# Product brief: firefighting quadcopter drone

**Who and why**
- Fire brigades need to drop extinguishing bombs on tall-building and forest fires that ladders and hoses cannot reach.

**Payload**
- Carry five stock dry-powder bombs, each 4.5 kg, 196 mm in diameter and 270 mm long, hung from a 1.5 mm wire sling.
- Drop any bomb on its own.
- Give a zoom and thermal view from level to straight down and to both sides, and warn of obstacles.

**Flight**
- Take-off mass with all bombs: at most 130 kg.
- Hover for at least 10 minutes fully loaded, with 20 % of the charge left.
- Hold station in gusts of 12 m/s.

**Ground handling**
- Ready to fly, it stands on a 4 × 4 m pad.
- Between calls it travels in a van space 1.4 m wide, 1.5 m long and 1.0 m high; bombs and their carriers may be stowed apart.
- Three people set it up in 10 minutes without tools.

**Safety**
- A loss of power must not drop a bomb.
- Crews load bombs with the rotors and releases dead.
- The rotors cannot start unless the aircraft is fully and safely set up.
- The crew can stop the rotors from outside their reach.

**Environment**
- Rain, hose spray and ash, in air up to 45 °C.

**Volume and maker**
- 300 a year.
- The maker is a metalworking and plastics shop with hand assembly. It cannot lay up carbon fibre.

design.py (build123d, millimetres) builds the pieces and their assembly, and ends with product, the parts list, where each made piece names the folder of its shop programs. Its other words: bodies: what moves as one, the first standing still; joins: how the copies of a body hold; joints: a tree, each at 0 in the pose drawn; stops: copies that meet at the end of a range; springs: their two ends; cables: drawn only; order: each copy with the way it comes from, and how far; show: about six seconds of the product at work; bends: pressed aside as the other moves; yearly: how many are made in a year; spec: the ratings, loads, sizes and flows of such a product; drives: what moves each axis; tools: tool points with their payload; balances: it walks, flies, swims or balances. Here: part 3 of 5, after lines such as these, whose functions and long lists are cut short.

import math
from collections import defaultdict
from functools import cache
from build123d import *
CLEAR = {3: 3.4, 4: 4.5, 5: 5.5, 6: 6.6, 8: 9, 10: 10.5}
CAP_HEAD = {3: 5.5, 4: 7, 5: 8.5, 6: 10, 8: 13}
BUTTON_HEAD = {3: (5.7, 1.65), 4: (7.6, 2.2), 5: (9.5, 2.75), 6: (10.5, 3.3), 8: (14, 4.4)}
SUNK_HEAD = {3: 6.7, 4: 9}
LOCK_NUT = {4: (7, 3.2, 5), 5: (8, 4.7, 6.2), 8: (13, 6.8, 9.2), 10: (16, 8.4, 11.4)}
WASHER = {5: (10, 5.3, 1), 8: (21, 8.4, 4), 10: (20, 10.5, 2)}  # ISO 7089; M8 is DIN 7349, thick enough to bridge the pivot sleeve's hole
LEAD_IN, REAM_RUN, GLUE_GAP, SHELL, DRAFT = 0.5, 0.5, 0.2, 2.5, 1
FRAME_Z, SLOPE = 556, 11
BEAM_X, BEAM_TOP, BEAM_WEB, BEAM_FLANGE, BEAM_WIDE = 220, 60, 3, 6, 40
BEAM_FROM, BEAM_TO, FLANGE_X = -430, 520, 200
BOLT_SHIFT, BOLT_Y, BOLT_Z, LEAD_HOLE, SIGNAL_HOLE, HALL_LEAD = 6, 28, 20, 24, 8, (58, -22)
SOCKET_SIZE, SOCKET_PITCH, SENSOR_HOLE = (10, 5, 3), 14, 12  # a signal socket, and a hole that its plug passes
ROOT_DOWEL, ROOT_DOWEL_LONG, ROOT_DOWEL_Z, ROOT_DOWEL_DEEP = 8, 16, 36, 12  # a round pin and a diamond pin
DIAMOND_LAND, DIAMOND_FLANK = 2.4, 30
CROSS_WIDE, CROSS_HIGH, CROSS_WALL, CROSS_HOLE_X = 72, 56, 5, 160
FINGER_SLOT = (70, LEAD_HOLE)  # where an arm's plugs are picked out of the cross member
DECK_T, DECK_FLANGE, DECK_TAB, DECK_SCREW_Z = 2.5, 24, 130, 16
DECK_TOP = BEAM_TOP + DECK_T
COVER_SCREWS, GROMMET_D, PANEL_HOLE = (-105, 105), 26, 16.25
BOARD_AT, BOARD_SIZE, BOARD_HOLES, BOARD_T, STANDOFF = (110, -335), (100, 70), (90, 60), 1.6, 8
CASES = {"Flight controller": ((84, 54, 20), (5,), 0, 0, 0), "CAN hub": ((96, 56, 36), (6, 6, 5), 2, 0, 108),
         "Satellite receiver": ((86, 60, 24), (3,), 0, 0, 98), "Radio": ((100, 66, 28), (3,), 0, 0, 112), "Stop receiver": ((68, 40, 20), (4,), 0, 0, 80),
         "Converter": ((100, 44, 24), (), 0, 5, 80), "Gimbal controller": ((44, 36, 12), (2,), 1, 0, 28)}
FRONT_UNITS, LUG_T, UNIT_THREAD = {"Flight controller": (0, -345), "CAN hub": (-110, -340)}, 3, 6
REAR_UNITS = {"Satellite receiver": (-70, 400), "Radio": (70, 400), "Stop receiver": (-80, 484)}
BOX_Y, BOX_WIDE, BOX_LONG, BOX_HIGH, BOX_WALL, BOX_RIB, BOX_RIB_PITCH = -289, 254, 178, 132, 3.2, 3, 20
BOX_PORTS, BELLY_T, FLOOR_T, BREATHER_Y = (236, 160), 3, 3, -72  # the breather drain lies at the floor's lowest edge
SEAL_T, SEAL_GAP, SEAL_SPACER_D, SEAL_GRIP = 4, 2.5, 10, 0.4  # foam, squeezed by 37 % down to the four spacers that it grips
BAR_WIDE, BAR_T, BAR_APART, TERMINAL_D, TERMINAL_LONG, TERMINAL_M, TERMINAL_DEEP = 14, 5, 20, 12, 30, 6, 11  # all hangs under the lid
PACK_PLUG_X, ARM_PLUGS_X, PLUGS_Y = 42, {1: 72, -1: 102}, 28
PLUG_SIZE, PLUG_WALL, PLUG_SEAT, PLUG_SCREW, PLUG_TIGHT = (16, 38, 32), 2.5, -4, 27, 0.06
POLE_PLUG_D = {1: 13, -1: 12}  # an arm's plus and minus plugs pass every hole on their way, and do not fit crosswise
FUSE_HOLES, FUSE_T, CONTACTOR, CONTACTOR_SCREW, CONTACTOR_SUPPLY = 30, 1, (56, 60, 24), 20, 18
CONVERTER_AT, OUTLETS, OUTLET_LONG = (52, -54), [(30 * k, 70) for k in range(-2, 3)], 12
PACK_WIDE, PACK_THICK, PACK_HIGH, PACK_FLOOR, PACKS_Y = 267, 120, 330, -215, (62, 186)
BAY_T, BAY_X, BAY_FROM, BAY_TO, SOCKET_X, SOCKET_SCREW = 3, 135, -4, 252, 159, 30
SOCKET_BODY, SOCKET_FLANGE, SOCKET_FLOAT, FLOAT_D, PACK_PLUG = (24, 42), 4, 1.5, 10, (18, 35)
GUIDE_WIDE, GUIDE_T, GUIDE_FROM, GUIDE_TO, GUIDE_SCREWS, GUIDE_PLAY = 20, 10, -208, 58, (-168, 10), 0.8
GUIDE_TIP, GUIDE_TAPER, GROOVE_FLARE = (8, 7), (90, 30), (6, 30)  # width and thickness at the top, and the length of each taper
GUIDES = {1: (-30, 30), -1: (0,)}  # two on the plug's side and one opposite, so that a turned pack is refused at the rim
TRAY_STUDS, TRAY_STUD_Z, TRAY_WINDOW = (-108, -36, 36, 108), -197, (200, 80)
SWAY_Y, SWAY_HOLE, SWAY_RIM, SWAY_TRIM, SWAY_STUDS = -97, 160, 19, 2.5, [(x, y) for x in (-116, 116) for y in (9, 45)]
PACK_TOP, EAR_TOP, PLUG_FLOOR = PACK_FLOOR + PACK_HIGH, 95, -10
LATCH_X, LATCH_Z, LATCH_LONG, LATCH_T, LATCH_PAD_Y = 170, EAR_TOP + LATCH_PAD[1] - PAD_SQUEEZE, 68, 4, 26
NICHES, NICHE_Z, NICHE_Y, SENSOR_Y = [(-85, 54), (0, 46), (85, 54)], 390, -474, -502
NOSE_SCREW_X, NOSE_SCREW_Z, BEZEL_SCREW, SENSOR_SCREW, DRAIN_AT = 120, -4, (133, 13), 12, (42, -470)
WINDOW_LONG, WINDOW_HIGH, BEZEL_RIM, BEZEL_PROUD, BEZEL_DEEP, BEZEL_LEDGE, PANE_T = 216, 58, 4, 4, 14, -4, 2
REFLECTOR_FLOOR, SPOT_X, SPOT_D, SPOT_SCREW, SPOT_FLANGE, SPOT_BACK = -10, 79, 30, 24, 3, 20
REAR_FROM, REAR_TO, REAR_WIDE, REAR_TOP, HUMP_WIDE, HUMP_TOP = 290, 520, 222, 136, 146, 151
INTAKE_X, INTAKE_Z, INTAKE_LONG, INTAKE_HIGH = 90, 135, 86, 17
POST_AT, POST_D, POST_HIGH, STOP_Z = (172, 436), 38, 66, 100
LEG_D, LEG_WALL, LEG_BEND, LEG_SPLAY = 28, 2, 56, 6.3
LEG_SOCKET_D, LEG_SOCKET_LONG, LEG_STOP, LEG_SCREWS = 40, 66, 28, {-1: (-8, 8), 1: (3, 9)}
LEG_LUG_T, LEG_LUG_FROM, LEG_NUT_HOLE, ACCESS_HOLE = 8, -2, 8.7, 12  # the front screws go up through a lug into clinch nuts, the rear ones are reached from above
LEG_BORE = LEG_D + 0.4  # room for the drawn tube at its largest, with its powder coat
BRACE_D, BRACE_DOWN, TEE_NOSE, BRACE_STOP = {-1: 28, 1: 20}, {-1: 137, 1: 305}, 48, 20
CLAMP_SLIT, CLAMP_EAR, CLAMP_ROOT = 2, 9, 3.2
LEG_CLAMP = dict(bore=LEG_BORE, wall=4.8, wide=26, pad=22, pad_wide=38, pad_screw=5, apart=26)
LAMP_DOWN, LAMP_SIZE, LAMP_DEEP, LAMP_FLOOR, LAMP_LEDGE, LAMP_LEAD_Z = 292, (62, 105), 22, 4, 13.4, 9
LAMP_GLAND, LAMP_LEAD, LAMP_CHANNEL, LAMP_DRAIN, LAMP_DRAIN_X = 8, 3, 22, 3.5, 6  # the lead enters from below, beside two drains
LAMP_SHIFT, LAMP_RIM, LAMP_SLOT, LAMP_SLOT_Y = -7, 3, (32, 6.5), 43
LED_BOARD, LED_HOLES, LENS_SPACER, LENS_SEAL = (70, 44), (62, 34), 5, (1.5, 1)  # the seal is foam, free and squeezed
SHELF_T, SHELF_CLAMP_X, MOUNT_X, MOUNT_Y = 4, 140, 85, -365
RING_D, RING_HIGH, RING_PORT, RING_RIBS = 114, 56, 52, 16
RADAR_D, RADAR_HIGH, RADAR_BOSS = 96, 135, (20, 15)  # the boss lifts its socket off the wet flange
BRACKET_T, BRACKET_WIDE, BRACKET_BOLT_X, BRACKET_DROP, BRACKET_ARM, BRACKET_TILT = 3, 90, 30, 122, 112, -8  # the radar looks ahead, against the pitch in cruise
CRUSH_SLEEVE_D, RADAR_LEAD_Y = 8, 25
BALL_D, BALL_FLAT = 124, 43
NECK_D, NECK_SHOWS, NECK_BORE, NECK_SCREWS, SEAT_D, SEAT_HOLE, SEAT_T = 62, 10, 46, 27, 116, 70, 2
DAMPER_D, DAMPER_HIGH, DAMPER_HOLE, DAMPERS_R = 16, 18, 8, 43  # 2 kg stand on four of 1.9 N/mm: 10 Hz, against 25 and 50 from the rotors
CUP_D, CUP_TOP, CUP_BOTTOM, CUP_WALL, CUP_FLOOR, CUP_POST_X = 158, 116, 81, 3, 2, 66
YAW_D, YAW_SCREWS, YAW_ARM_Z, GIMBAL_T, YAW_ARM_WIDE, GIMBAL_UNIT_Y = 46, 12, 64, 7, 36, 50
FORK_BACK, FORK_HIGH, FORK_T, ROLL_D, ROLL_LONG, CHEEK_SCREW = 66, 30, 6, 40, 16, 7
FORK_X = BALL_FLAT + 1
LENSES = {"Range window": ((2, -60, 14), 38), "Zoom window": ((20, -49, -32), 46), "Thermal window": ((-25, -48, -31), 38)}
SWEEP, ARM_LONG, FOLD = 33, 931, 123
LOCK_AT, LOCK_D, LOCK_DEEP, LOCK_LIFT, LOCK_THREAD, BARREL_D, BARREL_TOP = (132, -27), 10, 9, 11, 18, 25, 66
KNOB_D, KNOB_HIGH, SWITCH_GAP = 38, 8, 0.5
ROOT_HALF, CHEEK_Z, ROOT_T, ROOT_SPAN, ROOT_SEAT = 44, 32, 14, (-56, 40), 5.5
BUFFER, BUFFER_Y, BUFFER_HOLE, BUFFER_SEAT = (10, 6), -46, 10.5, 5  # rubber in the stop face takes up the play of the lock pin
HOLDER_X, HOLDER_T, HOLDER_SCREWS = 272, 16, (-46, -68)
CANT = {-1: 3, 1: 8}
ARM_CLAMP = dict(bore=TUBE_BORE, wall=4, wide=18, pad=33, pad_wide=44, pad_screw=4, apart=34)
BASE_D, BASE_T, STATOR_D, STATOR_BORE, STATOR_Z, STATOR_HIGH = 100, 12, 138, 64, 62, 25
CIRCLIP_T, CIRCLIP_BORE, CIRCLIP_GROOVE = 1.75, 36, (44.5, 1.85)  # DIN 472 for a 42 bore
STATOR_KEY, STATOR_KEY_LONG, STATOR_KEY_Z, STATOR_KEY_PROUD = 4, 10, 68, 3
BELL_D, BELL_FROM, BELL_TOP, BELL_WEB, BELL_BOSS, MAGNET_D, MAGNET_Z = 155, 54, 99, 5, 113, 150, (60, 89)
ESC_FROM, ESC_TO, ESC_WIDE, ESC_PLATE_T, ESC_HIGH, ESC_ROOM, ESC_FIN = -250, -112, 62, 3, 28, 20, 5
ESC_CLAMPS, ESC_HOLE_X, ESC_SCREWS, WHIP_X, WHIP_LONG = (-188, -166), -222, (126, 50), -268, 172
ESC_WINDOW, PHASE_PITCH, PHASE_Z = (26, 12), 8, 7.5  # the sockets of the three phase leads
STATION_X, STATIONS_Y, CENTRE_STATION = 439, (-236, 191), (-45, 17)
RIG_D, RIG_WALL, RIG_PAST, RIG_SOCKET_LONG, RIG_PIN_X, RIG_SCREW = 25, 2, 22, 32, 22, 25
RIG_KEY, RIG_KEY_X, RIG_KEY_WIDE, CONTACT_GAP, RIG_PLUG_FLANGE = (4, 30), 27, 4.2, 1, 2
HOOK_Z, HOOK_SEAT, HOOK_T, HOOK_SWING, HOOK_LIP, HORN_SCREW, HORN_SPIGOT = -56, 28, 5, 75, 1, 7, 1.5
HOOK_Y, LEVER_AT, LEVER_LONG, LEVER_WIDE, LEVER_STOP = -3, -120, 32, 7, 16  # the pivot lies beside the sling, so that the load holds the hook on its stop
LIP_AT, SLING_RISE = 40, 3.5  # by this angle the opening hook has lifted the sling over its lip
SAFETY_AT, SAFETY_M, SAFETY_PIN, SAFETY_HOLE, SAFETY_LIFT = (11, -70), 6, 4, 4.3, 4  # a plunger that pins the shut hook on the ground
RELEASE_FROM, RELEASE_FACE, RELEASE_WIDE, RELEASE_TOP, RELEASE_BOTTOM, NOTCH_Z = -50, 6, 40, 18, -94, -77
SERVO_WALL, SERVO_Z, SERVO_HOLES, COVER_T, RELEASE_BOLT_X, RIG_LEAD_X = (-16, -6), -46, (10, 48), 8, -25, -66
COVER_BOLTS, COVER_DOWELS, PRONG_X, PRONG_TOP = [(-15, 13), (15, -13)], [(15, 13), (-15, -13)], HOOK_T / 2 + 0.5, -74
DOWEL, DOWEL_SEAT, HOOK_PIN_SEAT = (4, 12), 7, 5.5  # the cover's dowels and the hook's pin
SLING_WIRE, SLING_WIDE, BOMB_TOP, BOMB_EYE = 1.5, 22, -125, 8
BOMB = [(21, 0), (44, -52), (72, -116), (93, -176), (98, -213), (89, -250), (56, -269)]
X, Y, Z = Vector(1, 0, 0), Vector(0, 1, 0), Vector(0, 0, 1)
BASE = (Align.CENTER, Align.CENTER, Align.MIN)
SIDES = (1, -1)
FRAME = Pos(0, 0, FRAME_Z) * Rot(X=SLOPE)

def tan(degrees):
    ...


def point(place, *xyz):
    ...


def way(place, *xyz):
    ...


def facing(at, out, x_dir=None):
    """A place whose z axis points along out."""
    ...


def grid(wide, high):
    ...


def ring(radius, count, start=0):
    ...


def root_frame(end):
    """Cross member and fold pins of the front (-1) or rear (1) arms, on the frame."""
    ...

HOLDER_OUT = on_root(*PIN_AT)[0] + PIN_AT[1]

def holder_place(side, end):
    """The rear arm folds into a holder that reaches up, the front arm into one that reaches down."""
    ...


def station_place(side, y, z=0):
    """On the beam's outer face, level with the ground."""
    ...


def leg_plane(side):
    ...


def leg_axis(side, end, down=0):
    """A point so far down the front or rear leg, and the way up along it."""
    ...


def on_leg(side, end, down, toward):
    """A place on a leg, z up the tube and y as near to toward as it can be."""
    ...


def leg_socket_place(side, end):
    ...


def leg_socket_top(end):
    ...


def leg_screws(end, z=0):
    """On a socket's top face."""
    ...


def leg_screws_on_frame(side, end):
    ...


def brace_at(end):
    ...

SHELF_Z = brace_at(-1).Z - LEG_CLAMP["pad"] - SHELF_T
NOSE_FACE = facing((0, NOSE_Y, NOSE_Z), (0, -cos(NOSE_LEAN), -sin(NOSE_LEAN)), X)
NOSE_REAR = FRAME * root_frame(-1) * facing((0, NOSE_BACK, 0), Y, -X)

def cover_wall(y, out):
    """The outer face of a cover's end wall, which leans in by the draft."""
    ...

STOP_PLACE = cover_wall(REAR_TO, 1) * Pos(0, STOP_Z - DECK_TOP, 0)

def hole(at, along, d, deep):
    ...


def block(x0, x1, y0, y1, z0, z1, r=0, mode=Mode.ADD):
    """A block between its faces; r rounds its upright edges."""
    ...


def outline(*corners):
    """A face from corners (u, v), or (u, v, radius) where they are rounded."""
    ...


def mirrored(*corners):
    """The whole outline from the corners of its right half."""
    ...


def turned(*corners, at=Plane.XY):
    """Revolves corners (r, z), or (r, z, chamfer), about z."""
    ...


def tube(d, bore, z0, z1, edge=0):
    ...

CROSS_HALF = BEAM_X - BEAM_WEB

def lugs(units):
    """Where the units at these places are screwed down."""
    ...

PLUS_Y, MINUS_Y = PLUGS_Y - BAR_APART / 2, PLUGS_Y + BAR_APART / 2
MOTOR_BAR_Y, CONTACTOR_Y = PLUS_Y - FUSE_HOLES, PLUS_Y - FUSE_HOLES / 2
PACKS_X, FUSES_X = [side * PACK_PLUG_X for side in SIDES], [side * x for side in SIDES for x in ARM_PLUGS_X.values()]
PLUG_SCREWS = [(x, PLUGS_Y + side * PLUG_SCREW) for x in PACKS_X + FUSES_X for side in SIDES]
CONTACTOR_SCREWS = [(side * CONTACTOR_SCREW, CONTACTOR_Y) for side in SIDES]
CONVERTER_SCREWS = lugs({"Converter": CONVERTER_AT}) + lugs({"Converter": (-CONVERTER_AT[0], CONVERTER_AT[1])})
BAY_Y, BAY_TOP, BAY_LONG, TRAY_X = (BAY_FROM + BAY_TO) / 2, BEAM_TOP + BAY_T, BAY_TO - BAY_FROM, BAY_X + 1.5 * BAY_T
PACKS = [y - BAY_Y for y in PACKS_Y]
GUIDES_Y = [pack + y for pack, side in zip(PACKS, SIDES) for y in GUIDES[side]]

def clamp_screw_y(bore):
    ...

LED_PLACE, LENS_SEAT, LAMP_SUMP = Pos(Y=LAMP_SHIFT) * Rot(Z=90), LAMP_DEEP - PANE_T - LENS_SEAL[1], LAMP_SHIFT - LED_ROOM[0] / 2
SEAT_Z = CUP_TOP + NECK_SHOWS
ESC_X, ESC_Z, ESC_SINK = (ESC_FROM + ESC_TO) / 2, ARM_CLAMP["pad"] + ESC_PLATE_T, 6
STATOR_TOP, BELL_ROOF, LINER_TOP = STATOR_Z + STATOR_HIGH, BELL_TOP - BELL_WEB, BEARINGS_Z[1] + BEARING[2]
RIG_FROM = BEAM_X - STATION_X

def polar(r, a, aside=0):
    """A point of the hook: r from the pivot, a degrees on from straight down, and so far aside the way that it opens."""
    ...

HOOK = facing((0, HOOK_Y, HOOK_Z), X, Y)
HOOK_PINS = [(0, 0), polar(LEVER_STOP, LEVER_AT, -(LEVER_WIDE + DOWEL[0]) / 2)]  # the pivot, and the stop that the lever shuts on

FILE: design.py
@cache
def make_release_hook():
    """Its seat is an arc about a point beside the pivot, so that opening lifts the load, and then a lip. The lever shuts it by hand and shows how it stands"""
    arc = lambda r, a: Vector(polar(r, a)) - X * HOOK_Y
    rim, hub = HOOK_SEAT + 6, 12
    with BuildPart() as hook:
        with BuildSketch():
            with BuildLine():
                ThreePointArc(arc(HOOK_SEAT, 18), arc(HOOK_SEAT, 0), arc(HOOK_SEAT, -20))
                Polyline(arc(HOOK_SEAT, -20), arc(HOOK_SEAT - HOOK_LIP, -30), arc(HOOK_SEAT + 2, -37), arc(rim, -32))
                ThreePointArc(arc(rim, -32), arc(rim, 10), arc(rim, 42))
                Line(arc(rim, 42), polar(hub, 110))
                ThreePointArc(polar(hub, 110), polar(hub, 240), polar(hub, 10))
                Line(polar(hub, 10), arc(HOOK_SEAT, 18))
            make_face()
            SlotCenterPoint(polar(LEVER_LONG / 2, LEVER_AT), polar(LEVER_LONG - LEVER_WIDE / 2, LEVER_AT), LEVER_WIDE)
        extrude(amount=HOOK_T / 2, both=True)
        hole((0, 0, -HOOK_T / 2), Z, DOWEL[0] + 0.1, HOOK_T)
        hole((SAFETY_AT[0] - HOOK_Y, SAFETY_AT[1] - HOOK_Z, -HOOK_T / 2), Z, SAFETY_HOLE, HOOK_T)
        for side in SIDES:
            hole((0, side * HORN_SCREW, -HOOK_T / 2), Z, CLEAR[3], HOOK_T)
    return hook.part


# ---------------------------------------------------------------- Bought parts

def key_socket(d, top, deep):
    with BuildSketch(Plane.XY.offset(top)) as hexagon:
        RegularPolygon(0.35 * d, 6, major_radius=False)
    extrude(hexagon.sketch, -deep, mode=Mode.SUBTRACT)


@cache
def make_screw(name):
    """Cap (ISO 4762), Button or Sealing (ISO 7380), Sunk (ISO 10642) or Set (ISO 4026) screw Md x length."""
    kind, (d, long) = name.split()[0], map(int, name.split(" M")[1].split("x"))
    shank = [(0, -long), (d / 2, -long, 0.1 * d)]
    with BuildPart() as screw:
        if kind == "Cap":
            top = d
            turned(*shank, (d / 2, 0), (CAP_HEAD[d] / 2, 0), (CAP_HEAD[d] / 2, top, 0.1 * d), (0, top))
        elif kind in ("Button", "Sealing"):
            r, top = BUTTON_HEAD[d][0] / 2, BUTTON_HEAD[d][1]
            turned(*shank, (d / 2, 0), (r, 0), (r, 0.15 * top), (0.85 * r, 0.55 * top), (0.5 * r, top), (0, top))
        elif kind == "Sunk":
            top = 0
            turned(*shank, (d / 2, (d - SUNK_HEAD[d]) / 2), (SUNK_HEAD[d] / 2, 0), (0, 0))
        else:
            top = 0
            turned(*shank, (d / 2, 0), (0, 0))
        key_socket(d if kind == "Cap" else 0.8 * d, top, 0.45 * d)
    return screw.part


def hexagon(flats, z0, z1):
    with BuildSketch(Plane.XY.offset(z0)) as plan:
        RegularPolygon(flats / 2, 6, major_radius=False)
    extrude(plan.sketch, z1 - z0)


@cache
def make_lock_nut(m):
    flats, high, top = LOCK_NUT[m]
    with BuildPart() as nut:
        hexagon(flats, 0, high)
        tube(0.9 * flats, 0, high, top)
        hole((0, 0, 0), Z, m, top)
    return nut.part


@cache
def make_panel_nut():
    with BuildPart() as nut:
        hexagon(19, 0, 3)
        hole((0, 0, 0), Z, 16, 3)
    return nut.part


@cache
def make_plunger_body(m, long, pin):
    """A thread below z = 0 and a hexagon above."""
    with BuildPart() as body:
        tube(m, 0, -long, 0)
        hexagon(m + 2, 0, m + 2)
        hole((0, 0, -long), Z, pin + 0.05, long + m + 2)
    return body.part


SAFETY_THREAD = RELEASE_FACE + COVER_T - PRONG_X


def make_safety_pin():
    r, tip, top = SAFETY_PIN / 2, -SAFETY_THREAD - SAFETY_LIFT, SAFETY_M + 2
    return make_stepped((0, tip), (r, tip, 0.5), (r, top), (4, top), (4, top + 4), (7, top + 7), (7, top + 10, 1), (0, top + 10))


@cache
def make_lamp_gland():
    with BuildPart() as gland:
        turned((0, -6), (LAMP_GLAND / 2, -6, 0.6), (LAMP_GLAND / 2, 0), (4.5, 0), (4.5, 12), (3, 15), (0, 15))
        hexagon(11, 0, 3)
        hexagon(11, 6, 11)
        hole((0, 0, -6), Z, LAMP_LEAD, 21)
    return gland.part


@cache
def make_breather():
    """Its thread ends flush with the floor's inside."""
    with BuildPart() as breather:
        tube(16, 0, -FLOOR_T, 0)
        hexagon(19, 0, 7)
        hole((0, 0, -FLOOR_T), Z, 12, FLOOR_T + 5.5)
        hole((0, -10, 4), Y, 2.5, 20)
    return breather.part


@cache
def make_circlip():
    """As it sits in its groove, with two eyes for the pliers."""
    outside, (wide, gap) = CIRCLIP_GROOVE[0], (6, 8)
    with BuildPart() as clip:
        with BuildSketch():
            Circle(outside / 2)
            Circle(CIRCLIP_BORE / 2, mode=Mode.SUBTRACT)
            Rectangle(gap, outside, align=(Align.CENTER, Align.MIN), mode=Mode.SUBTRACT)
            with Locations(*[(side * (gap + wide) / 2, (outside - wide) / 2 - 1.5) for side in SIDES]):
                Circle(wide / 2 - 0.5)
                Circle(1.25, mode=Mode.SUBTRACT)
        extrude(amount=CIRCLIP_T)
    return clip.part


@cache
def make_damper():
    """As it stands under its share of the gimbal; z = 0 is the top of the seat."""
    neck, lip, top = DAMPER_HOLE / 2 + 0.2, DAMPER_HOLE / 2 + 1.5, DAMPER_HIGH + SEAT_T
    with BuildPart() as damper:
        with BuildSketch(Plane.XZ):
            with BuildLine():
                Polyline((6, DAMPER_HIGH), (neck, DAMPER_HIGH), (neck, top), (lip, top), (neck - 0.5, top + 2), (2, top + 2),
                         (2, -SEAT_T - 2), (neck - 0.5, -SEAT_T - 2), (lip, -SEAT_T), (neck, -SEAT_T), (neck, 0), (6, 0))
                ThreePointArc((6, 0), (DAMPER_D / 2, DAMPER_HIGH / 2), (6, DAMPER_HIGH))
            make_face()
        revolve(axis=Axis.Z)
    return damper.part


@cache
def make_slot_grommet():
    """Rubber, a little wider than its slot; z = 0 lies under its flange."""
    with BuildPart() as grommet:
        for grow, amount in ((0.4, -CROSS_WALL), (4, 1.5)):
            with BuildSketch():
                SlotOverall(*(v + grow for v in FINGER_SLOT))
                SlotOverall(*(v - 4 for v in FINGER_SLOT), mode=Mode.SUBTRACT)
            extrude(amount=amount)
    return grommet.part


@cache
def make_round(d, bore, z0, z1):
    """Bearing rings, magnets, dowels, standoffs and other plain round parts."""
    with BuildPart() as part:
        tube(d, bore, z0, z1)
    return part.part


@cache
def make_stepped(*corners):
    with BuildPart() as part:
        turned(*corners)
    return part.part


def make_washer(m):
    d, bore, thick = WASHER[m]
    return make_round(d, bore, 0, thick)


def make_foot(d, high):
    """A self-adhesive rubber bumper; z = 0 is its sticky face."""
    return make_stepped((0, 0), (0, -high), (0.42 * d, -high), (d / 2, 0))


def make_cable_bush(seat_d, bore, long):
    """Rubber, a little wider than its hole; z = 0 lies under its flange."""
    r = seat_d / 2
    return make_stepped((bore / 2, -long), (r + 0.2, -long, LEAD_IN), (r + 0.2, 0), (r + 2, 0), (r + 2, 1.5), (bore / 2, 1.5))


def make_edge_trim():
    r, t = SWAY_HOLE / 2, SWAY_TRIM
    return make_stepped((r, 0), (r + 4, 0), (r + 4, -1.5), (r - t, -1.5, 1), (r - t, BAY_T + 1.5, 1), (r + 4, BAY_T + 1.5), (r + 4, BAY_T), (r, BAY_T))


def socket_places(name):
    """Each socket of a cased unit, with z looking out of it."""
    (_, wide, high), rows, back, lid, _ = CASES[name]
    row = lambda count: [SOCKET_PITCH * (k - (count - 1) / 2) for k in range(count)]
    front = [facing((x, -wide / 2, high * k / (len(rows) + 1)), -Y, X) for k, count in enumerate(rows, 1) for x in row(count)]
    return front + [facing((x, wide / 2, high / 2), Y, X) for x in row(back)] + [Pos(x, 0, high) for x in row(lid)]


def sockets(*places):
    with Locations(*places):
        Box(*SOCKET_SIZE, align=(Align.CENTER, Align.CENTER, Align.MAX), mode=Mode.SUBTRACT)


@cache
def make_case(name):
    """A sealed electronic unit with keyed sockets, and two lugs or two threads in its base."""
    (long, wide, high), *_, apart = CASES[name]
    with BuildPart() as case:
        block(-long / 2, long / 2, -wide / 2, wide / 2, 0, high, 4)
        chamfer(case.edges().group_by(Axis.Z)[-1], 1.5)
        sockets(*socket_places(name))
        if apart > long:
            block(-apart / 2 - 6, apart / 2 + 6, -7, 7, 0, LUG_T, 4)
        for x, y in lugs({name: (0, 0)}):
            hole((x, y, 0), Z, CLEAR[4] if apart > long else 4, UNIT_THREAD)
    return case.part


@cache
def make_vent():
    with BuildPart() as vent:
        with BuildSketch():
            SlotOverall(INTAKE_LONG + 5, INTAKE_HIGH + 5)
        extrude(amount=0.4)
    return vent.part

@cache
def make_spot():
    """z = 0 is the face of its flange; a reflector before it, cooling fins behind."""
    r = SPOT_D / 2
    with BuildPart() as spot:
        turned((0, -SPOT_BACK), (r, -SPOT_BACK, 1), (r, BEZEL_DEEP - 2), (r - 1.5, BEZEL_DEEP - 2), (4, 2), (0, 2))
        with Locations(*[(0, 0, z) for z in (-15, -11, -7)]):
            add(make_round(SPOT_D + 2, SPOT_D - 10, -1, 1), mode=Mode.SUBTRACT)
        with BuildSketch():
            SlotOverall(2 * SPOT_SCREW + 8, SPOT_D - 4, rotation=90)
        extrude(amount=-SPOT_FLANGE)
        for side in SIDES:
            hole((0, side * SPOT_SCREW, 0), -Z, CLEAR[3], SPOT_FLANGE)
    return spot.part


SWITCH_AT = (BARREL_D / 2 + 4, 0, ROOT_HALF + 5)


@cache
def make_lock_switch():
    """On a band round the barrel; it sees the knob only while the pin is within 1 of home"""
    with BuildPart() as switch:
        tube(BARREL_D + 2, 0, ROOT_HALF + 1, ROOT_HALF + 9)
        block(SWITCH_AT[0] - 5, SWITCH_AT[0] + 4, -4, 4, ROOT_HALF + 1, BARREL_TOP - SWITCH_GAP, 1)
        hole((0, 0, ROOT_HALF), Z, BARREL_D, BARREL_TOP)
    return switch.part


@cache
def make_foam_pad():
    with BuildPart() as pad:
        block(-34, 34, -24, 24, 0, 5, 4)
    return pad.part


@cache
def make_stator():
    with BuildPart() as stator:
        turned((STATOR_BORE / 2, STATOR_Z), (STATOR_BORE / 2, STATOR_TOP), (38, STATOR_TOP), (38, STATOR_TOP - 9), (46, STATOR_TOP - 9), (46, STATOR_TOP),
               (51, STATOR_TOP), (51, STATOR_TOP + 5, 2), (66, STATOR_TOP + 5, 2), (66, STATOR_TOP), (STATOR_D / 2, STATOR_TOP), (STATOR_D / 2, STATOR_Z),
               (66, STATOR_Z), (66, STATOR_Z - 5, 2), (51, STATOR_Z - 5, 2), (51, STATOR_Z))
        with Locations((0, 0, STATOR_Z - 5)), PolarLocations(62, 36, 5):
            Box(18, 1.5, STATOR_HIGH + 10, align=BASE, mode=Mode.SUBTRACT)
        key = STATOR_KEY / 2 + 0.02
        block(0, STATOR_BORE / 2 + STATOR_KEY_PROUD + 0.3, -key, key, STATOR_Z, STATOR_KEY_Z + STATOR_KEY, mode=Mode.SUBTRACT)
    return stator.part


@cache
def make_magnet_ring():
    with BuildPart() as magnets:
        tube(MAGNET_D - 0.06, STATOR_D + 1.4, *MAGNET_Z)
        with Locations((0, 0, MAGNET_Z[0])), PolarLocations(STATOR_D / 2, 42):
            Box(7, 1.5, MAGNET_Z[1] - MAGNET_Z[0], align=BASE, mode=Mode.SUBTRACT)
    return magnets.part


@cache
def make_motor_controller():
    """Its supply and CAN leads are potted in the boss below; the phase sockets reach out through the cover's window."""
    end, (wide, high) = (ESC_TO - ESC_FROM) / 2, ESC_WINDOW
    with BuildPart() as unit:
        block(-56, 56, -26, 26, 3, ESC_ROOM, 6)
        turned((0, -3), (9.8, -3, 1), (9.8, 3), (0, 3), at=Plane((ESC_HOLE_X - ESC_X, 0, 0)))
        block(56, end, 0.3 - wide / 2, wide / 2 - 0.3, 3, high - 0.3)
        for k in (-1, 0, 1):
            hole((end, k * PHASE_PITCH, PHASE_Z), -X, 7, 10)
    return unit.part


@cache
def make_battery():
    half, ear, (wide, long) = PACK_WIDE / 2, EAR_TOP - 18, (v / 2 for v in PACK_PLUG)
    groove, (flare, mouth) = GUIDE_WIDE / 2 + GUIDE_PLAY, GROOVE_FLARE
    with BuildPart() as pack:
        block(-half, half, -PACK_THICK / 2, PACK_THICK / 2, PACK_FLOOR, PACK_TOP, 8)
        chamfer(pack.edges().group_by(Axis.Z)[0], 3)
        chamfer(pack.edges().group_by(Axis.Z)[-1], 6)
        block(-LATCH_X - 10, LATCH_X + 10, -45, 45, ear, EAR_TOP, 8)
        block(SOCKET_X - wide, SOCKET_X + wide, -long, long, BAY_TOP + PLUG_FLOOR + 3, ear, 2)  # the pack stands on the tray, not on its plug
        chamfer(pack.edges().filter_by_position(Axis.Z, BAY_TOP + PLUG_FLOOR + 2, BAY_TOP + PLUG_FLOOR + 4).filter_by_position(Axis.X, half + 1, LATCH_X), 1.5)
        for side, y in [(side, y) for side in SIDES for y in GUIDES[side]]:
            plane = Plane((side * (BAY_X - GUIDE_T - GUIDE_PLAY), y, 0), x_dir=side * Y, z_dir=side * X)
            extrude(plane * mirrored((groove + flare, PACK_FLOOR), (groove, PACK_FLOOR + mouth), (groove, GUIDE_TO + 5)), GUIDE_T, mode=Mode.SUBTRACT)
        grip = outline((-70, PACK_TOP), (-45, PACK_TOP + 30, 30), (45, PACK_TOP + 30, 30), (70, PACK_TOP), (54, PACK_TOP), (39, PACK_TOP + 21, 14),
                       (-39, PACK_TOP + 21, 14), (-54, PACK_TOP))
        extrude(Plane.XZ * grip, 12, both=True)
    return pack.part


@cache
def make_battery_socket():
    """It floats on two rubber bushes, and its funnel finds a plug that is 3 aside."""
    (wide, long), (x, y) = (v / 2 for v in SOCKET_BODY), (v / 2 + 0.2 for v in PACK_PLUG)
    with BuildPart() as socket:
        block(-15, 15, -SOCKET_SCREW - 8, SOCKET_SCREW + 8, 0, SOCKET_FLANGE, 4)
        block(-wide, wide, -long, long, -24, 8, 3)
        block(-x, x, -y, y, PLUG_FLOOR, 8, 2, Mode.SUBTRACT)
        chamfer(socket.faces().sort_by(Axis.Z)[-1].inner_wires()[0].edges(), 2)
        for end in SIDES:
            hole((0, end * SOCKET_SCREW, 0), Z, FLOAT_D, SOCKET_FLANGE)
    return socket.part


@cache
def make_power_plug(tight=PLUG_TIGHT):
    """Two bevelled corners key it, and it seals tight in its socket; z = 0 is the lid's underside."""
    x, y, high = (PLUG_SIZE[0] + tight) / 2, (PLUG_SIZE[1] + tight) / 2, PLUG_SIZE[2]
    with BuildPart() as plug:
        extrude(Pos(Z=PLUG_SEAT) * mirrored((x, -y), (x, y - 5), (x - 4, y)), high)
    return plug.part


def pole_place(pole):
    return Pos(0, -pole * BAR_APART / 2, PLUG_SEAT)


def make_pole_plug(pole, tight=PLUG_TIGHT):
    """It seals tight in its socket."""
    r = (POLE_PLUG_D[pole] + tight) / 2
    return make_stepped((0, 0), (r, 0, LEAD_IN), (r, PLUG_SIZE[2], 1.5), (0, PLUG_SIZE[2]))


def terminals(x, y, apart):
    """Two tapped posts, which reach down to the bars."""
    for side in SIDES:
        turned((0, 0), (0, -TERMINAL_LONG), (TERMINAL_D / 2, -TERMINAL_LONG), (TERMINAL_D / 2, 0), at=Plane((x, y + side * apart / 2, 0)))
        hole((x, y + side * apart / 2, -TERMINAL_LONG), Z, TERMINAL_M, TERMINAL_DEEP)


@cache
def make_power_socket(for_arm):
    """For a pack's two-pole plug, or for an arm's two single ones."""
    x, y = (v / 2 + PLUG_WALL for v in PLUG_SIZE[:2])
    with BuildPart() as socket:
        block(-x, x, -y, y, 6 - TERMINAL_LONG, 10, 2)
        block(-x - 2.5, x + 2.5, -PLUG_SCREW - 4.5, PLUG_SCREW + 4.5, -UNIT_THREAD, 0, 4)
        terminals(0, 0, BAR_APART)
        add([pole_place(pole) * make_pole_plug(pole, 0) for pole in SIDES] if for_arm else make_power_plug(tight=0), mode=Mode.SUBTRACT)
        for side in SIDES:
            hole((0, side * PLUG_SCREW, 0), -Z, 4, UNIT_THREAD)
    return socket.part


CONTACTOR_SOCKETS = {k: facing((k * CONTACTOR_SUPPLY, 0, -CONTACTOR[2]), -Z, X) for k in (-1, 0, 1)}  # the stop input, between two 12 V supplies


@cache
def make_contactor():
    wide, long, high = CONTACTOR
    with BuildPart() as contactor:
        block(-wide / 2, wide / 2, -long / 2, long / 2, -high, 0, 4)
        terminals(0, 0, FUSE_HOLES)
        sockets(*CONTACTOR_SOCKETS.values())
        for side in SIDES:
            hole((side * CONTACTOR_SCREW, 0, 0), -Z, 4, UNIT_THREAD)
    return contactor.part


@cache
def make_bar_standoff():
    with BuildPart() as standoff:
        tube(16, 0, -TERMINAL_LONG, 0, LEAD_IN)
        hole((0, 0, 0), -Z, TERMINAL_M, TERMINAL_DEEP)
        hole((0, 0, -TERMINAL_LONG), Z, TERMINAL_M, TERMINAL_DEEP)
    return standoff.part


@cache
def make_fuse():
    with BuildPart() as fuse:
        block(-6, 6, -FUSE_HOLES / 2 - 6, FUSE_HOLES / 2 + 6, -FUSE_T, 0, 2)
        block(-6, 6, -7, 7, -8, 0, 1)
        for side in SIDES:
            hole((0, side * FUSE_HOLES / 2, 0), -Z, CLEAR[TERMINAL_M], FUSE_T)
    return fuse.part


@cache
def make_whip():
    with BuildPart() as whip:
        block(-21, 21, -8, 8, 0, 3, 4)
        turned((0, 3), (6, 3), (6, 24), (4, 60), (3, WHIP_LONG, 1), (0, WHIP_LONG))
        for side in SIDES:
            hole((side * ARM_CLAMP["apart"] / 2, 0, 0), Z, CLEAR[4], 3)
    return whip.part


def sensor_base():
    """A spigot with the lead, for the hole in the nose, and two threads."""
    tube(SENSOR_HOLE - 0.4, 0, 0, SHELL)
    for side in SIDES:
        hole((side * SENSOR_SCREW, 0, 0), -Z, 3, UNIT_THREAD)


@cache
def make_pilot_camera():
    with BuildPart() as camera:
        block(-19, 19, -17, 17, -30, 0, 8)
        fillet(camera.edges().group_by(Axis.Z)[0], 6)
        turned((0, 0), (11, 0), (11, 26, 1), (8, 26), (8, 24), (0, 24), at=Plane((0, 0, -15), z_dir=-Y))
        sensor_base()
    return camera.part


@cache
def make_flow_sensor():
    with BuildPart() as sensor:
        block(-21, 21, -17, 17, -14, 0, 4)
        chamfer(sensor.edges().group_by(Axis.Z)[0], 1.5)
        for side in SIDES:
            hole((side * 9, 0, -14), Z, 12, 1.5)
        sensor_base()
    return sensor.part


@cache
def make_scanning_radar():
    r, high = RADAR_BOSS[0] / 2, RADAR_BOSS[1]
    with BuildPart() as radar:
        turned((0, high), (r, high, 1), (r, 0), (RING_D / 2 + 1, 0), (RING_D / 2 + 1, -4), (RADAR_D / 2, -4), (RADAR_D / 2, -RADAR_HIGH, 4), (0, -RADAR_HIGH))
        sockets(Pos(Z=high))
        for x, y in ring(RING_PORT, 4, 45):
            hole((x, y, 0), -Z, CLEAR[4], 4)
    return radar.part


@cache
def make_terrain_radar():
    with BuildPart() as radar:
        block(-52, 52, -46, 46, -38, 0, 8)
        chamfer(radar.edges().group_by(Axis.Z)[0], 5)
        for side in SIDES:
            hole((side * BRACKET_BOLT_X, 0, 0), -Z, 4, 9)
        sockets(Pos(Y=RADAR_LEAD_Y))
    return radar.part


@cache
def make_gimbal_motor_half(d, long, screws):
    """Stator or rotor of a gimbal motor, standing on the face that is screwed down."""
    with BuildPart() as half:
        tube(d, 6, 0, long, 0.5)
        for side in SIDES:
            hole((side * screws, 0, 0), Z, 3, 6.5)
    return half.part


@cache
def make_pitch_stator():
    with BuildPart() as stator:
        turned((0, -FORK_X), (13, -FORK_X), (13, 28), (20, 28), (20, FORK_X), (0, FORK_X))
        for x, side in grid(2 * CHEEK_SCREW, 2):
            hole((x, 0, side * FORK_X), -side * Z, 3, 7)
    return stator.part


def lens_room(toward, d):
    return Solid.make_cylinder(d / 2, 12, Plane(Vector(toward).normalized() * (math.sqrt(BALL_D ** 2 - d ** 2) / 2 - 2), z_dir=toward))


@cache
def make_camera_head():
    with BuildPart() as head:
        Sphere(BALL_D / 2, rotation=(0, 0, 90))
        Box(2 * BALL_FLAT, BALL_D + 2, BALL_D + 2, mode=Mode.INTERSECT)
        hole((-BALL_FLAT, 0, 0), X, 26.1, 2 * BALL_FLAT)
        hole((27.9, 0, 0), X, 40.4, BALL_FLAT)
        add([lens_room(*lens) for lens in LENSES.values()], mode=Mode.SUBTRACT)
    return head.part


@cache
def make_camera_window(name):
    with BuildPart() as glass:
        Sphere(BALL_D / 2, rotation=(0, 0, 90))
        add(lens_room(*LENSES[name]), mode=Mode.INTERSECT)
    return glass.part


@cache
def make_servo_case():
    """Standard servo, 40 x 20, holes 48 x 10."""
    ear = SERVO_WALL[0]
    with BuildPart() as case:
        with BuildSketch(Plane.YZ.offset(-46)):
            with Locations((HOOK_Y, SERVO_Z)):
                RectangleRounded(20, 40, 3)
        extrude(amount=39)
        block(ear - 2.5, ear, HOOK_Y - 9, HOOK_Y + 9, SERVO_Z - 27, SERVO_Z + 27)
        hole((-7, HOOK_Y, HOOK_Z), -X, 6.05, 8)
        for y, z in grid(*SERVO_HOLES):
            hole((ear, HOOK_Y + y, SERVO_Z + z), -X, CLEAR[3], 2.5)
    return case.part


@cache
def make_servo_horn():
    with BuildPart() as horn:
        turned((0, -15), (3, -15), (3, -6.5), (9.7, -6.5), (9.7, -HOOK_T / 2), (DOWEL[0] / 2 + 0.03, -HOOK_T / 2),
               (DOWEL[0] / 2 + 0.03, HORN_SPIGOT - HOOK_T / 2, 0.3), (0, HORN_SPIGOT - HOOK_T / 2))
        for side in SIDES:
            hole((0, side * HORN_SCREW, -HOOK_T / 2), -Z, 3, 4)
    return horn.part


@cache
def make_rack_connector():
    with BuildPart() as connector:
        turned((0, -8), (10, -8), (10, 0), (8, 0), (8, BEAM_WEB), (0, BEAM_WEB))
        with Locations(*[(x, 0, BEAM_WEB) for x in (0, 3, -6)]):
            Cylinder(0.8, CONTACT_GAP, align=BASE)
    return connector.part


def make_diamond_pin():
    """Its head bears on two lands, along x; it is relieved toward the round dowel, so that their distance may scatter."""
    land = DIAMOND_LAND / 2
    reach = math.sqrt(ROOT_DOWEL ** 2 / 4 - land ** 2) + land / tan(DIAMOND_FLANK)
    across = reach * tan(DIAMOND_FLANK)
    with BuildPart() as pin:
        tube(ROOT_DOWEL, 0, 0, ROOT_DOWEL_LONG)
        with BuildSketch(Plane.XY.offset(ROOT_DOWEL_DEEP)):
            Circle(ROOT_DOWEL)
            Polygon((reach, 0), (0, across), (-reach, 0), (0, -across), align=None, mode=Mode.SUBTRACT)
        extrude(amount=ROOT_DOWEL_LONG - ROOT_DOWEL_DEEP, mode=Mode.SUBTRACT)
    return pin.part


def make_rack_plug():
    r, flange = RIG_D / 2 - RIG_WALL - GLUE_GAP / 2, RIG_D / 2 - 0.2
    return make_stepped((0, 0), (flange, 0, 0.5), (flange, RIG_PLUG_FLANGE), (r, RIG_PLUG_FLANGE), (r, 12, 0.5), (0, 12))


@cache
def make_bomb():
    with BuildPart() as bomb:
        with BuildSketch(Plane.XZ):
            with BuildLine():
                Spline(*BOMB)
                Polyline(BOMB[-1], (0, BOMB[-1][1]), (0, 0), BOMB[0])
            make_face()
        revolve(axis=Axis.Z)
        with BuildSketch(Plane.YZ):
            SlotCenterToCenter(2 * BOMB_EYE + 3, 14, rotation=90)
        extrude(amount=4, both=True)
        hole((-4, 0, BOMB_EYE + SLING_WIRE / 2 - 2.5), X, 5, 8)
    return bomb.part


SLING_TOP = HOOK_Z - HOOK_SEAT + SLING_WIRE / 2 - BOMB_TOP


@cache
def make_sling():
    with BuildPart() as sling:
        with BuildSketch(Plane.XZ, mode=Mode.PRIVATE) as loop:
            with Locations((0, (BOMB_EYE + SLING_TOP) / 2)):
                RectangleRounded(SLING_WIDE, SLING_TOP - BOMB_EYE, 6)
        with BuildSketch(Plane((0, 0, SLING_TOP), z_dir=X)):
            Circle(SLING_WIRE / 2)
        sweep(path=loop.sketch.wire())
    return sling.part


# ---------------------------------------------------------------- Assembly, step by step
# The covers shed water and drain; what is under them is sealed by itself: IP67 units and plugs, varnished boards, and gaskets, sealing screws and drains on power box and lamps

AT, BODIES = defaultdict(list), defaultdict(list, frame=[])
HOLDERS, POWER_SOCKETS, FALL = {}, {}, {}
JOINS, JOINTS, STOPS, SPRINGS, BENDS, DRIVES, TOOLS, CABLES = [], [], [], [], [], [], [], []


def xyz(v):
    return [round(c, 4) for c in Vector(v)]


class Bench:
    """What is put together in one place: the steps in order, and the body that the pieces belong to."""

    def __init__(self, name, body="frame"):
        self.name, self.body, self.steps = name, body, []

    def lay(self, name, at, body=None):
        AT[name].append(at)
        BODIES[body or self.body].append(copy := f"{name}-{len(AT[name])}")
        return copy

    def step(self, copies, along, travel, **more):
        self.steps.append({"put": copies, "from": xyz(along), "travel": travel, **more} if self.steps else {"put": copies})

    def steer(self, copies, at, *moves):
        """They come in by several straight moves, which are given from their place outward."""
        self.steps.append({"put": copies, "path": [xyz(way(at, move)) for move in moves]})

    def put(self, name, at, out=Z, travel=60, body=None, **joins):
        copy = self.lay(name, at, body)
        self.step([copy], way(at, out), travel)
        JOINS.extend([copy, other, how] for how, other in joins.items())
        return copy

    def screws(self, name, at, points, out=Z, body=None, clear=4):
        """Heads bear at the points; out is the way that the driver comes from."""
        copies = [self.lay(name, at * facing(p, out), body) for p in points]
        self.step(copies, way(at, out), clear + (int(name.split("x")[-1]) if "screw" in name else 30))
        return copies

    def take(self, other, along, travel):
        self.steps.append({"group": other.name, "steps": other.steps})
        self.steps.append({"put": [f"@{other.name}"], "from": xyz(along), "travel": travel})

    def clamp(self, name, at, on, bore, travel, out=Z, screws=(0,)):
        copy = self.put(name, at, out, travel, clamp=on)
        self.screws("Cap screw M5x16", at, [(CLAMP_EAR, clamp_screw_y(bore), z) for z in screws], X)
        return copy


def flat(points, z, x=0, y=0):
    return [(x + u, y + v, z) for u, v in points]


def joint(name, kind, on, moves, at, axis, **more):
    JOINTS.append({"name": name, "type": kind, "on": on, "moves": moves, "at": xyz(at.position), "axis": xyz(way(at, axis)), **more})


def drive(name, by, rated, peak, speed):
    DRIVES.append({"joint": name, "by": by, "rated": rated, "peak": peak, "speed": speed, "brake": False})


WORD = {(1, -1): "front right", (-1, -1): "front left", (1, 1): "rear right", (-1, 1): "rear left"}
SIDE_WORD, END_WORD, POLE_WORD = {1: "right", -1: "left"}, {-1: "Front", 1: "Rear"}, {1: "Plus", -1: "Minus"}
LID = FRAME * Pos(0, BOX_Y, -BEAM_TOP - BELLY_T)
HOUSING = LID * Pos(Z=-SEAL_GAP - BOX_HIGH)
FLOOR = HOUSING * Pos(Z=-SEAL_GAP)
BEZEL = NOSE_FACE * Pos(Z=-SHELL)
SHELF = Pos(0, MOUNT_Y, SHELF_Z)
GIMBAL = SHELF * Pos(MOUNT_X, 0, -RING_HIGH - SEAT_T - SEAT_Z)
GIMBAL_UNIT = GIMBAL * facing((0, GIMBAL_UNIT_Y, CUP_TOP - CUP_WALL), -Z, Y)
SCANNER = SHELF * Pos(-MOUNT_X, 0, -RING_HIGH)
REAR_BRACE = Pos(0, brace_at(1).Y, brace_at(1).Z)
PAYLOAD_BOARD = FRAME * Pos(*BOARD_AT, BEAM_TOP + STANDOFF)
CENTRE = FRAME * Pos(0, *CENTRE_STATION) * Rot(X=-SLOPE)
UNITS = FRONT_UNITS | REAR_UNITS


def unit_place(name):
    on_foam = name == "Flight controller"
    return FRAME * Pos(*UNITS[name], DECK_TOP + 5 * on_foam) * Rot(Z=180 * (name in FRONT_UNITS))


def converter_place(side):
    return LID * Pos(side * CONVERTER_AT[0], CONVERTER_AT[1], 0) * Rot(X=180) * Rot(Z=90 - 90 * side)


def arm_places(side, end):
    """The root's flange, the arm and the motor, all upright, and the way round that the arm folds."""
    hand, flange = -side * end, FRAME * root_frame(end) * Pos(side * BEAM_X, 0, 0) * Rot(Z=90 - 90 * side)
    arm = flange * Rot(Z=-hand * SWEEP)
    return flange, arm, arm * Pos(ARM_LONG, 0, 0) * Rot(X=side * CANT[end]), hand


def rack_place(side, end):
    return FRAME * station_place(side, STATIONS_Y[end > 0]) * Pos(-RIG_FROM, 0, 0)


def lamp_places(side):
    clamp = FRAME * on_leg(side, -1, LAMP_DOWN, leg_axis(side, -1)[1].cross(-X))
    return clamp, clamp * facing((0, LEG_CLAMP["pad"], 0), Y, -X)


def build_side(side):
    gear = Bench(f"{SIDE_WORD[side]} leg")
    leg = gear.put("Leg", FRAME * leg_plane(side))
    gear.clamp("Leg clamp", lamp_places(side)[0], leg, LEG_BORE, LAMP_DOWN + 20)
    for end in (-1, 1):
        gear.clamp(f"{END_WORD[end]} tee", FRAME * on_leg(side, end, BRACE_DOWN[end], -side * X), leg, LEG_BORE, BRACE_DOWN[end] + 20, screws=(3.5,))
        at = FRAME * leg_socket_place(side, end)
        gear.put(f"{END_WORD[end]} leg socket", at)
        gear.screws("Set screw M6x6", at, [(-LEG_D / 2 - 6, 0, 14 - LEG_SOCKET_LONG)], -X)
    bench = Bench(f"{SIDE_WORD[side]} side")
    beam = bench.put(f"Side beam {SIDE_WORD[side]}", FRAME)
    for at in leg_screws_on_frame(side, -1):
        bench.put("Clinch nut M6", FRAME * Pos(at + Z * BEAM_FLANGE), travel=20, press=beam)
    bench.take(gear, way(FRAME, -Z), 60)
    for end in SIDES:
        top = FRAME * leg_socket_place(side, end) * leg_socket_top(end)
        bench.screws("Cap screw M6x20", top, leg_screws(end, BEAM_FLANGE if end > 0 else -LEG_LUG_T), end * Z)
        bench.put("Sensor bush", FRAME * root_frame(end) * facing((side * BEAM_X, -end * HALL_LEAD[0], HALL_LEAD[1]), side * X), travel=20, press=beam)
        at = FRAME * holder_place(side, end)
        HOLDERS[side, end] = bench.put("Arm holder", at, X)
        bench.screws("Button screw M6x16", at, [(-HOLDER_OUT - BEAM_WEB, y, 0) for y in HOLDER_SCREWS], -X)
        at = FRAME * station_place(side, STATIONS_Y[end > 0]) * Rot(Y=90)
        bench.put("Rack connector", at * Pos(Z=-BEAM_WEB), -Z, 30)
        bench.put("Rack socket", at)
        bench.screws("Button screw M5x10", at, [(s * RIG_SCREW, 0, -BEAM_WEB) for s in SIDES], -Z)
    return bench


def build_release(bench, name, at, travel):
    """A servo turns the hook, and the bomb falls. The servo is screwed down last, once the cover's pin has lined it up.
    The safety pin drops in only when the hook is fully shut; it is pulled and turned into its rest just before take-off."""
    hook_at, turning, safety = at * HOOK, f"{name} hook", f"{name} safety"
    unit = Bench(f"{name} release", bench.body)
    body = unit.put("Release body", at)
    for y, z in COVER_DOWELS:
        unit.put("Cover dowel", at * facing((RELEASE_FACE - DOWEL_SEAT, y, z), X), travel=20, press=body)
    servo = [unit.lay("Servo case", at), unit.lay("Servo horn", hook_at, turning)]
    unit.step(servo, way(at, -X), 60)
    hook = unit.put("Release hook", hook_at, body=turning)
    unit.screws("Cap screw M3x8", hook_at, [(0, s * HORN_SCREW, HOOK_T / 2) for s in SIDES], body=turning)
    cover = Bench(f"{name} release cover", bench.body)
    plate = cover.put("Release cover", at)
    pins = [cover.put("Hook pin", hook_at * Pos(x, y, RELEASE_FACE + HOOK_PIN_SEAT - DOWEL[1]), -Z, 20, press=plate) for x, y in HOOK_PINS]
    unit.take(cover, way(at, X), 30)
    unit.screws("Cap screw M4x16", at, [(RELEASE_FACE + COVER_T, y, z) for y, z in COVER_BOLTS], X)
    unit.screws("Cap screw M3x10", at, [(SERVO_WALL[0] - 2.5, HOOK_Y + y, SERVO_Z + z) for y, z in grid(*SERVO_HOLES)], -X)
    safety_at = at * facing((RELEASE_FACE + COVER_T, *SAFETY_AT), X, Y)
    plunger = [unit.lay("Safety body", safety_at), unit.lay("Safety pin", safety_at, safety)]
    unit.step(plunger, way(at, X), 30)
    bench.take(unit, way(at, X), travel)
    bench.screws("Cap screw M5x50", at, [(RELEASE_BOLT_X, -RELEASE_WIDE / 2, 0)], -Y)
    bench.screws("Lock nut M5", at, [(RELEASE_BOLT_X, RELEASE_WIDE / 2, 0)], Y)
    joint(safety, "slide", bench.body, safety, safety_at, Z, range=[0, SAFETY_LIFT], holds_by=plunger[::-1])
    joint(f"{name} release", "hinge", bench.body, turning, hook_at, Z, range=[0, HOOK_SWING], after={safety: SAFETY_LIFT})
    STOPS.append({"joint": f"{name} release", "at": 0, "between": [hook, pins[1]]})
    drive(f"{name} release", servo, 1.5, 4, 300)
    TOOLS.append({"on": hook, "at": xyz(point(at, 0, 0, HOOK_Z - HOOK_SEAT)), "payload_kg": 4.5})
    return name, at, bench.body


def hang_bomb(bench, name, at, carrier):
    body, top = f"{name} bomb", at * Pos(Z=BOMB_TOP)
    bomb, sling = bench.put("Bomb", top, -Z, body=body), bench.lay("Sling", top, body)
    # The sling comes swaged through the eye; it is pushed up into the notch, and the hook is shut under it by its lever
    bench.steps.append({"put": [sling], "in_place": "threaded"})
    JOINS.append([sling, bomb, "linked"])
    FALL[name] = math.floor(top.position.Z + BOMB[-1][1])  # to the ground
    joint(f"{name} drop", "slide", carrier, body, top, -Z, range=[-SLING_RISE, FALL[name]], loose=True, after={f"{name} safety": SAFETY_LIFT, f"{name} release": HOOK_SWING})


def build_centre_station():
    bench = Bench("centre station")
    bench.put("Centre tube", CENTRE)
    station = build_release(bench, "centre", CENTRE, 300)
    for side in SIDES:
        at = CENTRE * Pos(side * CROSS_HALF, 0, 0) * Rot(Y=-side * 90)
        bench.put("Rack socket", at, -Z)
        bench.screws("Set screw M8x10", at, [(RIG_D / 2 + 10, 0, RIG_PIN_X)], X)
    return bench, station


def bolt_side(bench, side):
    bench.screws("Button screw M5x10", CENTRE, [(side * BEAM_X, 0, s * RIG_SCREW) for s in SIDES], side * X)
    roots = {}
    for end in SIDES:
        flange, _, _, hand = arm_places(side, end)
        at = flange * Rot(X=90 - 90 * hand)
        root = Bench(f"{WORD[side, end]} root")
        roots[side, end] = root.put("Arm root", at)
        for pin, s in (("Root dowel", 1), ("Diamond pin", -1)):  # they take the twist that the arm's lift puts on the flange
            root.put(pin, at * facing((ROOT_DOWEL_DEEP, -BOLT_SHIFT, s * ROOT_DOWEL_Z), -X, Y), travel=20, press=roots[side, end])
        root.put("Buffer", at * facing((ROOT_T - BUFFER_SEAT, BUFFER_Y, 0), -X), -Z, 20, glue=roots[side, end])
        bench.take(root, way(at, X), 60)
        bench.screws("Cap screw M8x25", at, [(ROOT_SEAT, y - BOLT_SHIFT, z) for y, z in grid(2 * BOLT_Y, 2 * BOLT_Z)], X)
        bench.put("Harness bush", at * facing((ROOT_T, -BOLT_SHIFT, 0), X), travel=20, press=roots[side, end])
    return roots


def build_power_box():
    """All hangs under the lid, and is wired and tested there before the housing goes on; the leads plug in from outside."""
    bench, bars, fuses = Bench("power box"), -TERMINAL_LONG - BAR_T, -TERMINAL_LONG - BAR_T - FUSE_T
    bench.put("Belly plate", LID)
    for x in PACKS_X + FUSES_X:
        POWER_SOCKETS[x] = bench.put("Arm socket" if x in FUSES_X else "Power socket", LID * Pos(x, PLUGS_Y, 0), -Z, 20)
    bench.put("Contactor", LID * Pos(Y=CONTACTOR_Y), -Z, 20)
    for side in SIDES:
        bench.put("Converter", converter_place(side), travel=20)
    bench.screws("Sealing screw M4x8", LID, flat(PLUG_SCREWS + CONTACTOR_SCREWS + CONVERTER_SCREWS, BELLY_T))
    bench.screws("Outlet", LID, flat(OUTLETS, BELLY_T))
    bench.screws("Panel nut", LID, flat(OUTLETS, 0), -Z)
    for x in FUSES_X:
        bench.put("Bar standoff", LID * Pos(x, MOTOR_BAR_Y, 0), -Z, 20)
    bench.screws("Sealing screw M6x12", LID, [(x, MOTOR_BAR_Y, BELLY_T) for x in FUSES_X])
    for name, y in (("Bus bar", MINUS_Y), ("Pack link", PLUS_Y), ("Bus bar", MOTOR_BAR_Y)):
        bench.put(name, LID * Pos(0, y, bars), -Z, 20)
    posts = [(x, MINUS_Y) for x in PACKS_X + FUSES_X] + [(x, PLUS_Y) for x in (0, *PACKS_X)] + [(0, MOTOR_BAR_Y)]
    bench.screws("Button screw M6x12", LID, flat(posts, bars), -Z)
    bench.screws("Fuse spacer", LID, [(x, PLUS_Y, -TERMINAL_LONG) for x in FUSES_X], -Z)
    for x in FUSES_X:
        bench.put("Arm fuse", LID * Pos(x, CONTACTOR_Y, bars), -Z, 20)
    bench.screws("Button screw M6x16", LID, [(x, y, fuses) for x in FUSES_X for y in (PLUS_Y, MOTOR_BAR_Y)], -Z)
    bench.put("Housing seal", LID * Pos(Z=-SEAL_T), -Z)
    bench.screws("Seal spacer", LID, flat(grid(*BOX_PORTS), 0), -Z)
    bench.put("Ribbed housing", HOUSING, -Z)
    bench.screws("Button screw M5x12", LID, flat(grid(*BOX_PORTS), BELLY_T))
    bench.put("Housing seal", FLOOR, -Z)
    bench.screws("Seal spacer", HOUSING, flat(grid(*BOX_PORTS), 0), -Z)
    bench.put("Housing floor", FLOOR * Pos(Z=-FLOOR_T), -Z)
    bench.screws("Button screw M5x12", FLOOR, flat(grid(*BOX_PORTS), -FLOOR_T), -Z)
    bench.screws("Breather drain", FLOOR, [(0, BREATHER_Y, -FLOOR_T)], -Z)
    return bench

def build_bay():
    bench, middle = Bench("bay"), FRAME * Pos(Y=BAY_Y)
    tray = bench.put("Bay tray", middle)
    for x, y in SWAY_STUDS:
        bench.put("Flush stud", FRAME * facing((x, y, PACK_FLOOR), -Z), -Z, 20, press=tray)
    for side in SIDES:
        at, wall = middle * Rot(Z=90 - 90 * side), Bench(f"{SIDE_WORD[side]} bay side")
        sheet = wall.put("Bay side", at)
        for y in TRAY_STUDS:
            wall.put("Flush stud", at * facing((BAY_X, y, TRAY_STUD_Z), X), -Z, 20, press=sheet)
        wall.put("Latch post", at * Pos(LATCH_X, 0, BAY_TOP))
        wall.screws("Button screw M6x12", at, [(LATCH_X, 0, BEAM_TOP)], -Z)
        floats = [(SOCKET_X, PACKS[0] + s * SOCKET_SCREW) for s in SIDES]
        wall.put("Battery socket", at * Pos(SOCKET_X, PACKS[0], BAY_TOP))
        wall.screws("Float bush", at, flat(floats, BAY_TOP))
        wall.screws("Button screw M4x16", at, flat(floats, BAY_TOP + SOCKET_FLANGE + 1.5))
        wall.screws("Lock nut M4", at, flat(floats, BEAM_TOP), -Z)
        for y in GUIDES_Y:
            wall.put("Battery guide", at * facing((BAY_X, y, 0), -X, Z))
        wall.screws("Sunk screw M4x20", at, [(BAY_X - GUIDE_T, y, z) for y in GUIDES_Y for z in GUIDE_SCREWS], -X)
        wall.screws("Lock nut M4", at, [(BAY_X + BAY_T, y, z) for y in GUIDES_Y for z in GUIDE_SCREWS], X)
        bench.take(wall, way(at, -X), 20)
        bench.screws("Lock nut M5", at, [(BAY_X + 2 * BAY_T, y, TRAY_STUD_Z) for y in TRAY_STUDS], X)
    return bench


def fit_sway_brace(main):
    bench, at = Bench("sway brace"), FRAME * Pos(Z=PACK_FLOOR - 2 * BAY_T)
    brace = bench.put("Sway brace", at)
    bench.put("Edge trim", at * Pos(Y=SWAY_Y), travel=20, glue=brace)
    main.take(bench, way(at, -Z), 20)
    main.screws("Lock nut M5", at, flat(SWAY_STUDS, 0), -Z)


def fit_leg_lamp(bench, at):
    """Four screws hold lens and board; the lead is soldered to the board and varnished with it."""
    board = at * LED_PLACE * Pos(Z=LAMP_LEDGE)
    bench.put("Lamp housing", at)
    bench.screws("Sealing screw M5x12", at, [(s * LEG_CLAMP["apart"] / 2, 0, LAMP_FLOOR) for s in SIDES])
    bench.put("Lamp gland", at * facing((0, -LAMP_SIZE[1] / 2, LAMP_LEAD_Z), -Y, X), travel=20)
    bench.put("Lamp board", board, travel=30)
    bench.screws("Lens spacer", board, flat(grid(*LED_HOLES), BOARD_T))
    bench.put("Lens seal", at * Pos(0, LAMP_SHIFT, LENS_SEAT))
    bench.put("Lamp lens", at * Pos(0, LAMP_SHIFT, LAMP_DEEP - PANE_T))
    bench.screws("Sealing screw M3x12", board, flat(grid(*LED_HOLES), BOARD_T + LENS_SPACER + PANE_T))


def build_nose():
    lamp = Bench("nose lamp")
    bezel = lamp.put("Bezel", BEZEL)
    lamp.put("Lamp board", BEZEL * Pos(Z=-BEZEL_DEEP - BOARD_T), -Z, 30)
    lamp.screws("Button screw M3x8", BEZEL, flat(grid(*LED_HOLES), -BEZEL_DEEP - BOARD_T), -Z)
    for side in SIDES:
        lamp.put("Spot", BEZEL * Pos(side * SPOT_X, 0, -BEZEL_DEEP), -Z, 30)
    lamp.screws("Button screw M3x8", BEZEL, flat(grid(2 * SPOT_X, 2 * SPOT_SCREW), -BEZEL_DEEP - SPOT_FLANGE), -Z, clear=20)
    lamp.put("Nose window", BEZEL * Pos(Z=BEZEL_PROUD - PANE_T), glue=bezel)
    bench = Bench("nose")
    nose = bench.put("Lower nose", Pos())
    for (x, _), name in zip(NICHES, ("Flow sensor", "Pilot camera")):
        bench.put(name, Pos(x, SENSOR_Y, NICHE_Z), -Z)
        bench.screws("Button screw M3x8", Pos(x, SENSOR_Y, NICHE_Z), flat(ring(SENSOR_SCREW, 2), SHELL))
    bench.take(lamp, way(BEZEL, 0, 1, 0), 150)
    JOINS.append([bezel, nose, "glue"])
    for side in SIDES:
        bench.put("Nose spacer", NOSE_REAR * Pos(side * NOSE_SCREW_X, NOSE_SCREW_Z, 0), glue=nose)
    return bench


def fit_deck(bench, name, screws, holes, units, walls, posts=()):
    sheet = Bench(name.lower())
    deck = sheet.put(name, FRAME)
    for y, out in walls:
        for x in COVER_SCREWS:
            sheet.put("Clinch nut", FRAME * cover_wall(y, out) * facing((x, DECK_SCREW_Z, -SHELL - DECK_T), -Z), travel=20, press=deck)
    for x, y in lugs(units):
        sheet.put("Clinch nut", FRAME * facing((x, y, BEAM_TOP), -Z), travel=20, press=deck)
    for x, y in posts:
        sheet.put("Standoff", PAYLOAD_BOARD * Pos(x, y, -STANDOFF), travel=20, press=deck)
    bench.take(sheet, way(FRAME, Z), 60)
    bench.screws("Button screw M4x8", FRAME, [(side * FLANGE_X, y, DECK_TOP) for side in SIDES for y in screws])
    for x, y in holes:
        bench.put("Grommet", FRAME * Pos(x, y, BEAM_TOP), travel=20)
    for unit in units:  # the flight controller sticks on its damping pad, the others are screwed down
        pad = {"glue": bench.put("Foam pad", unit_place(unit) * Pos(Z=-5), glue=deck)} if unit == "Flight controller" else {}
        bench.put(unit, unit_place(unit), **pad)
    bench.screws("Button screw M4x8", FRAME, flat(lugs(units), DECK_TOP + LUG_T), clear=40)


def wall_screws(bench, y, out):
    bench.screws("Button screw M4x8", FRAME * cover_wall(y, out), [(x, DECK_SCREW_Z, 0) for x in COVER_SCREWS])


def build_rear_cover():
    bench = Bench("rear cover")
    cover = bench.put("Rear cover", FRAME)
    for side in SIDES:
        bench.put("Vent", FRAME * cover_wall(REAR_FROM, -1) * facing((side * INTAKE_X, INTAKE_Z - DECK_TOP, -SHELL), -Z, X), travel=20, glue=cover)
        at = FRAME * Pos(side * POST_AT[0], POST_AT[1], REAR_TOP)
        bench.put("Satellite antenna", at)
        bench.screws("Washer M10", at, [(0, 0, -SHELL)], -Z)
        bench.screws("Lock nut M10", at, [(0, 0, -SHELL - WASHER[10][2])], -Z)
    bench.put("Stop button", FRAME * STOP_PLACE)
    bench.screws("Panel nut", FRAME * STOP_PLACE, [(0, 0, -SHELL)], -Z)
    return bench
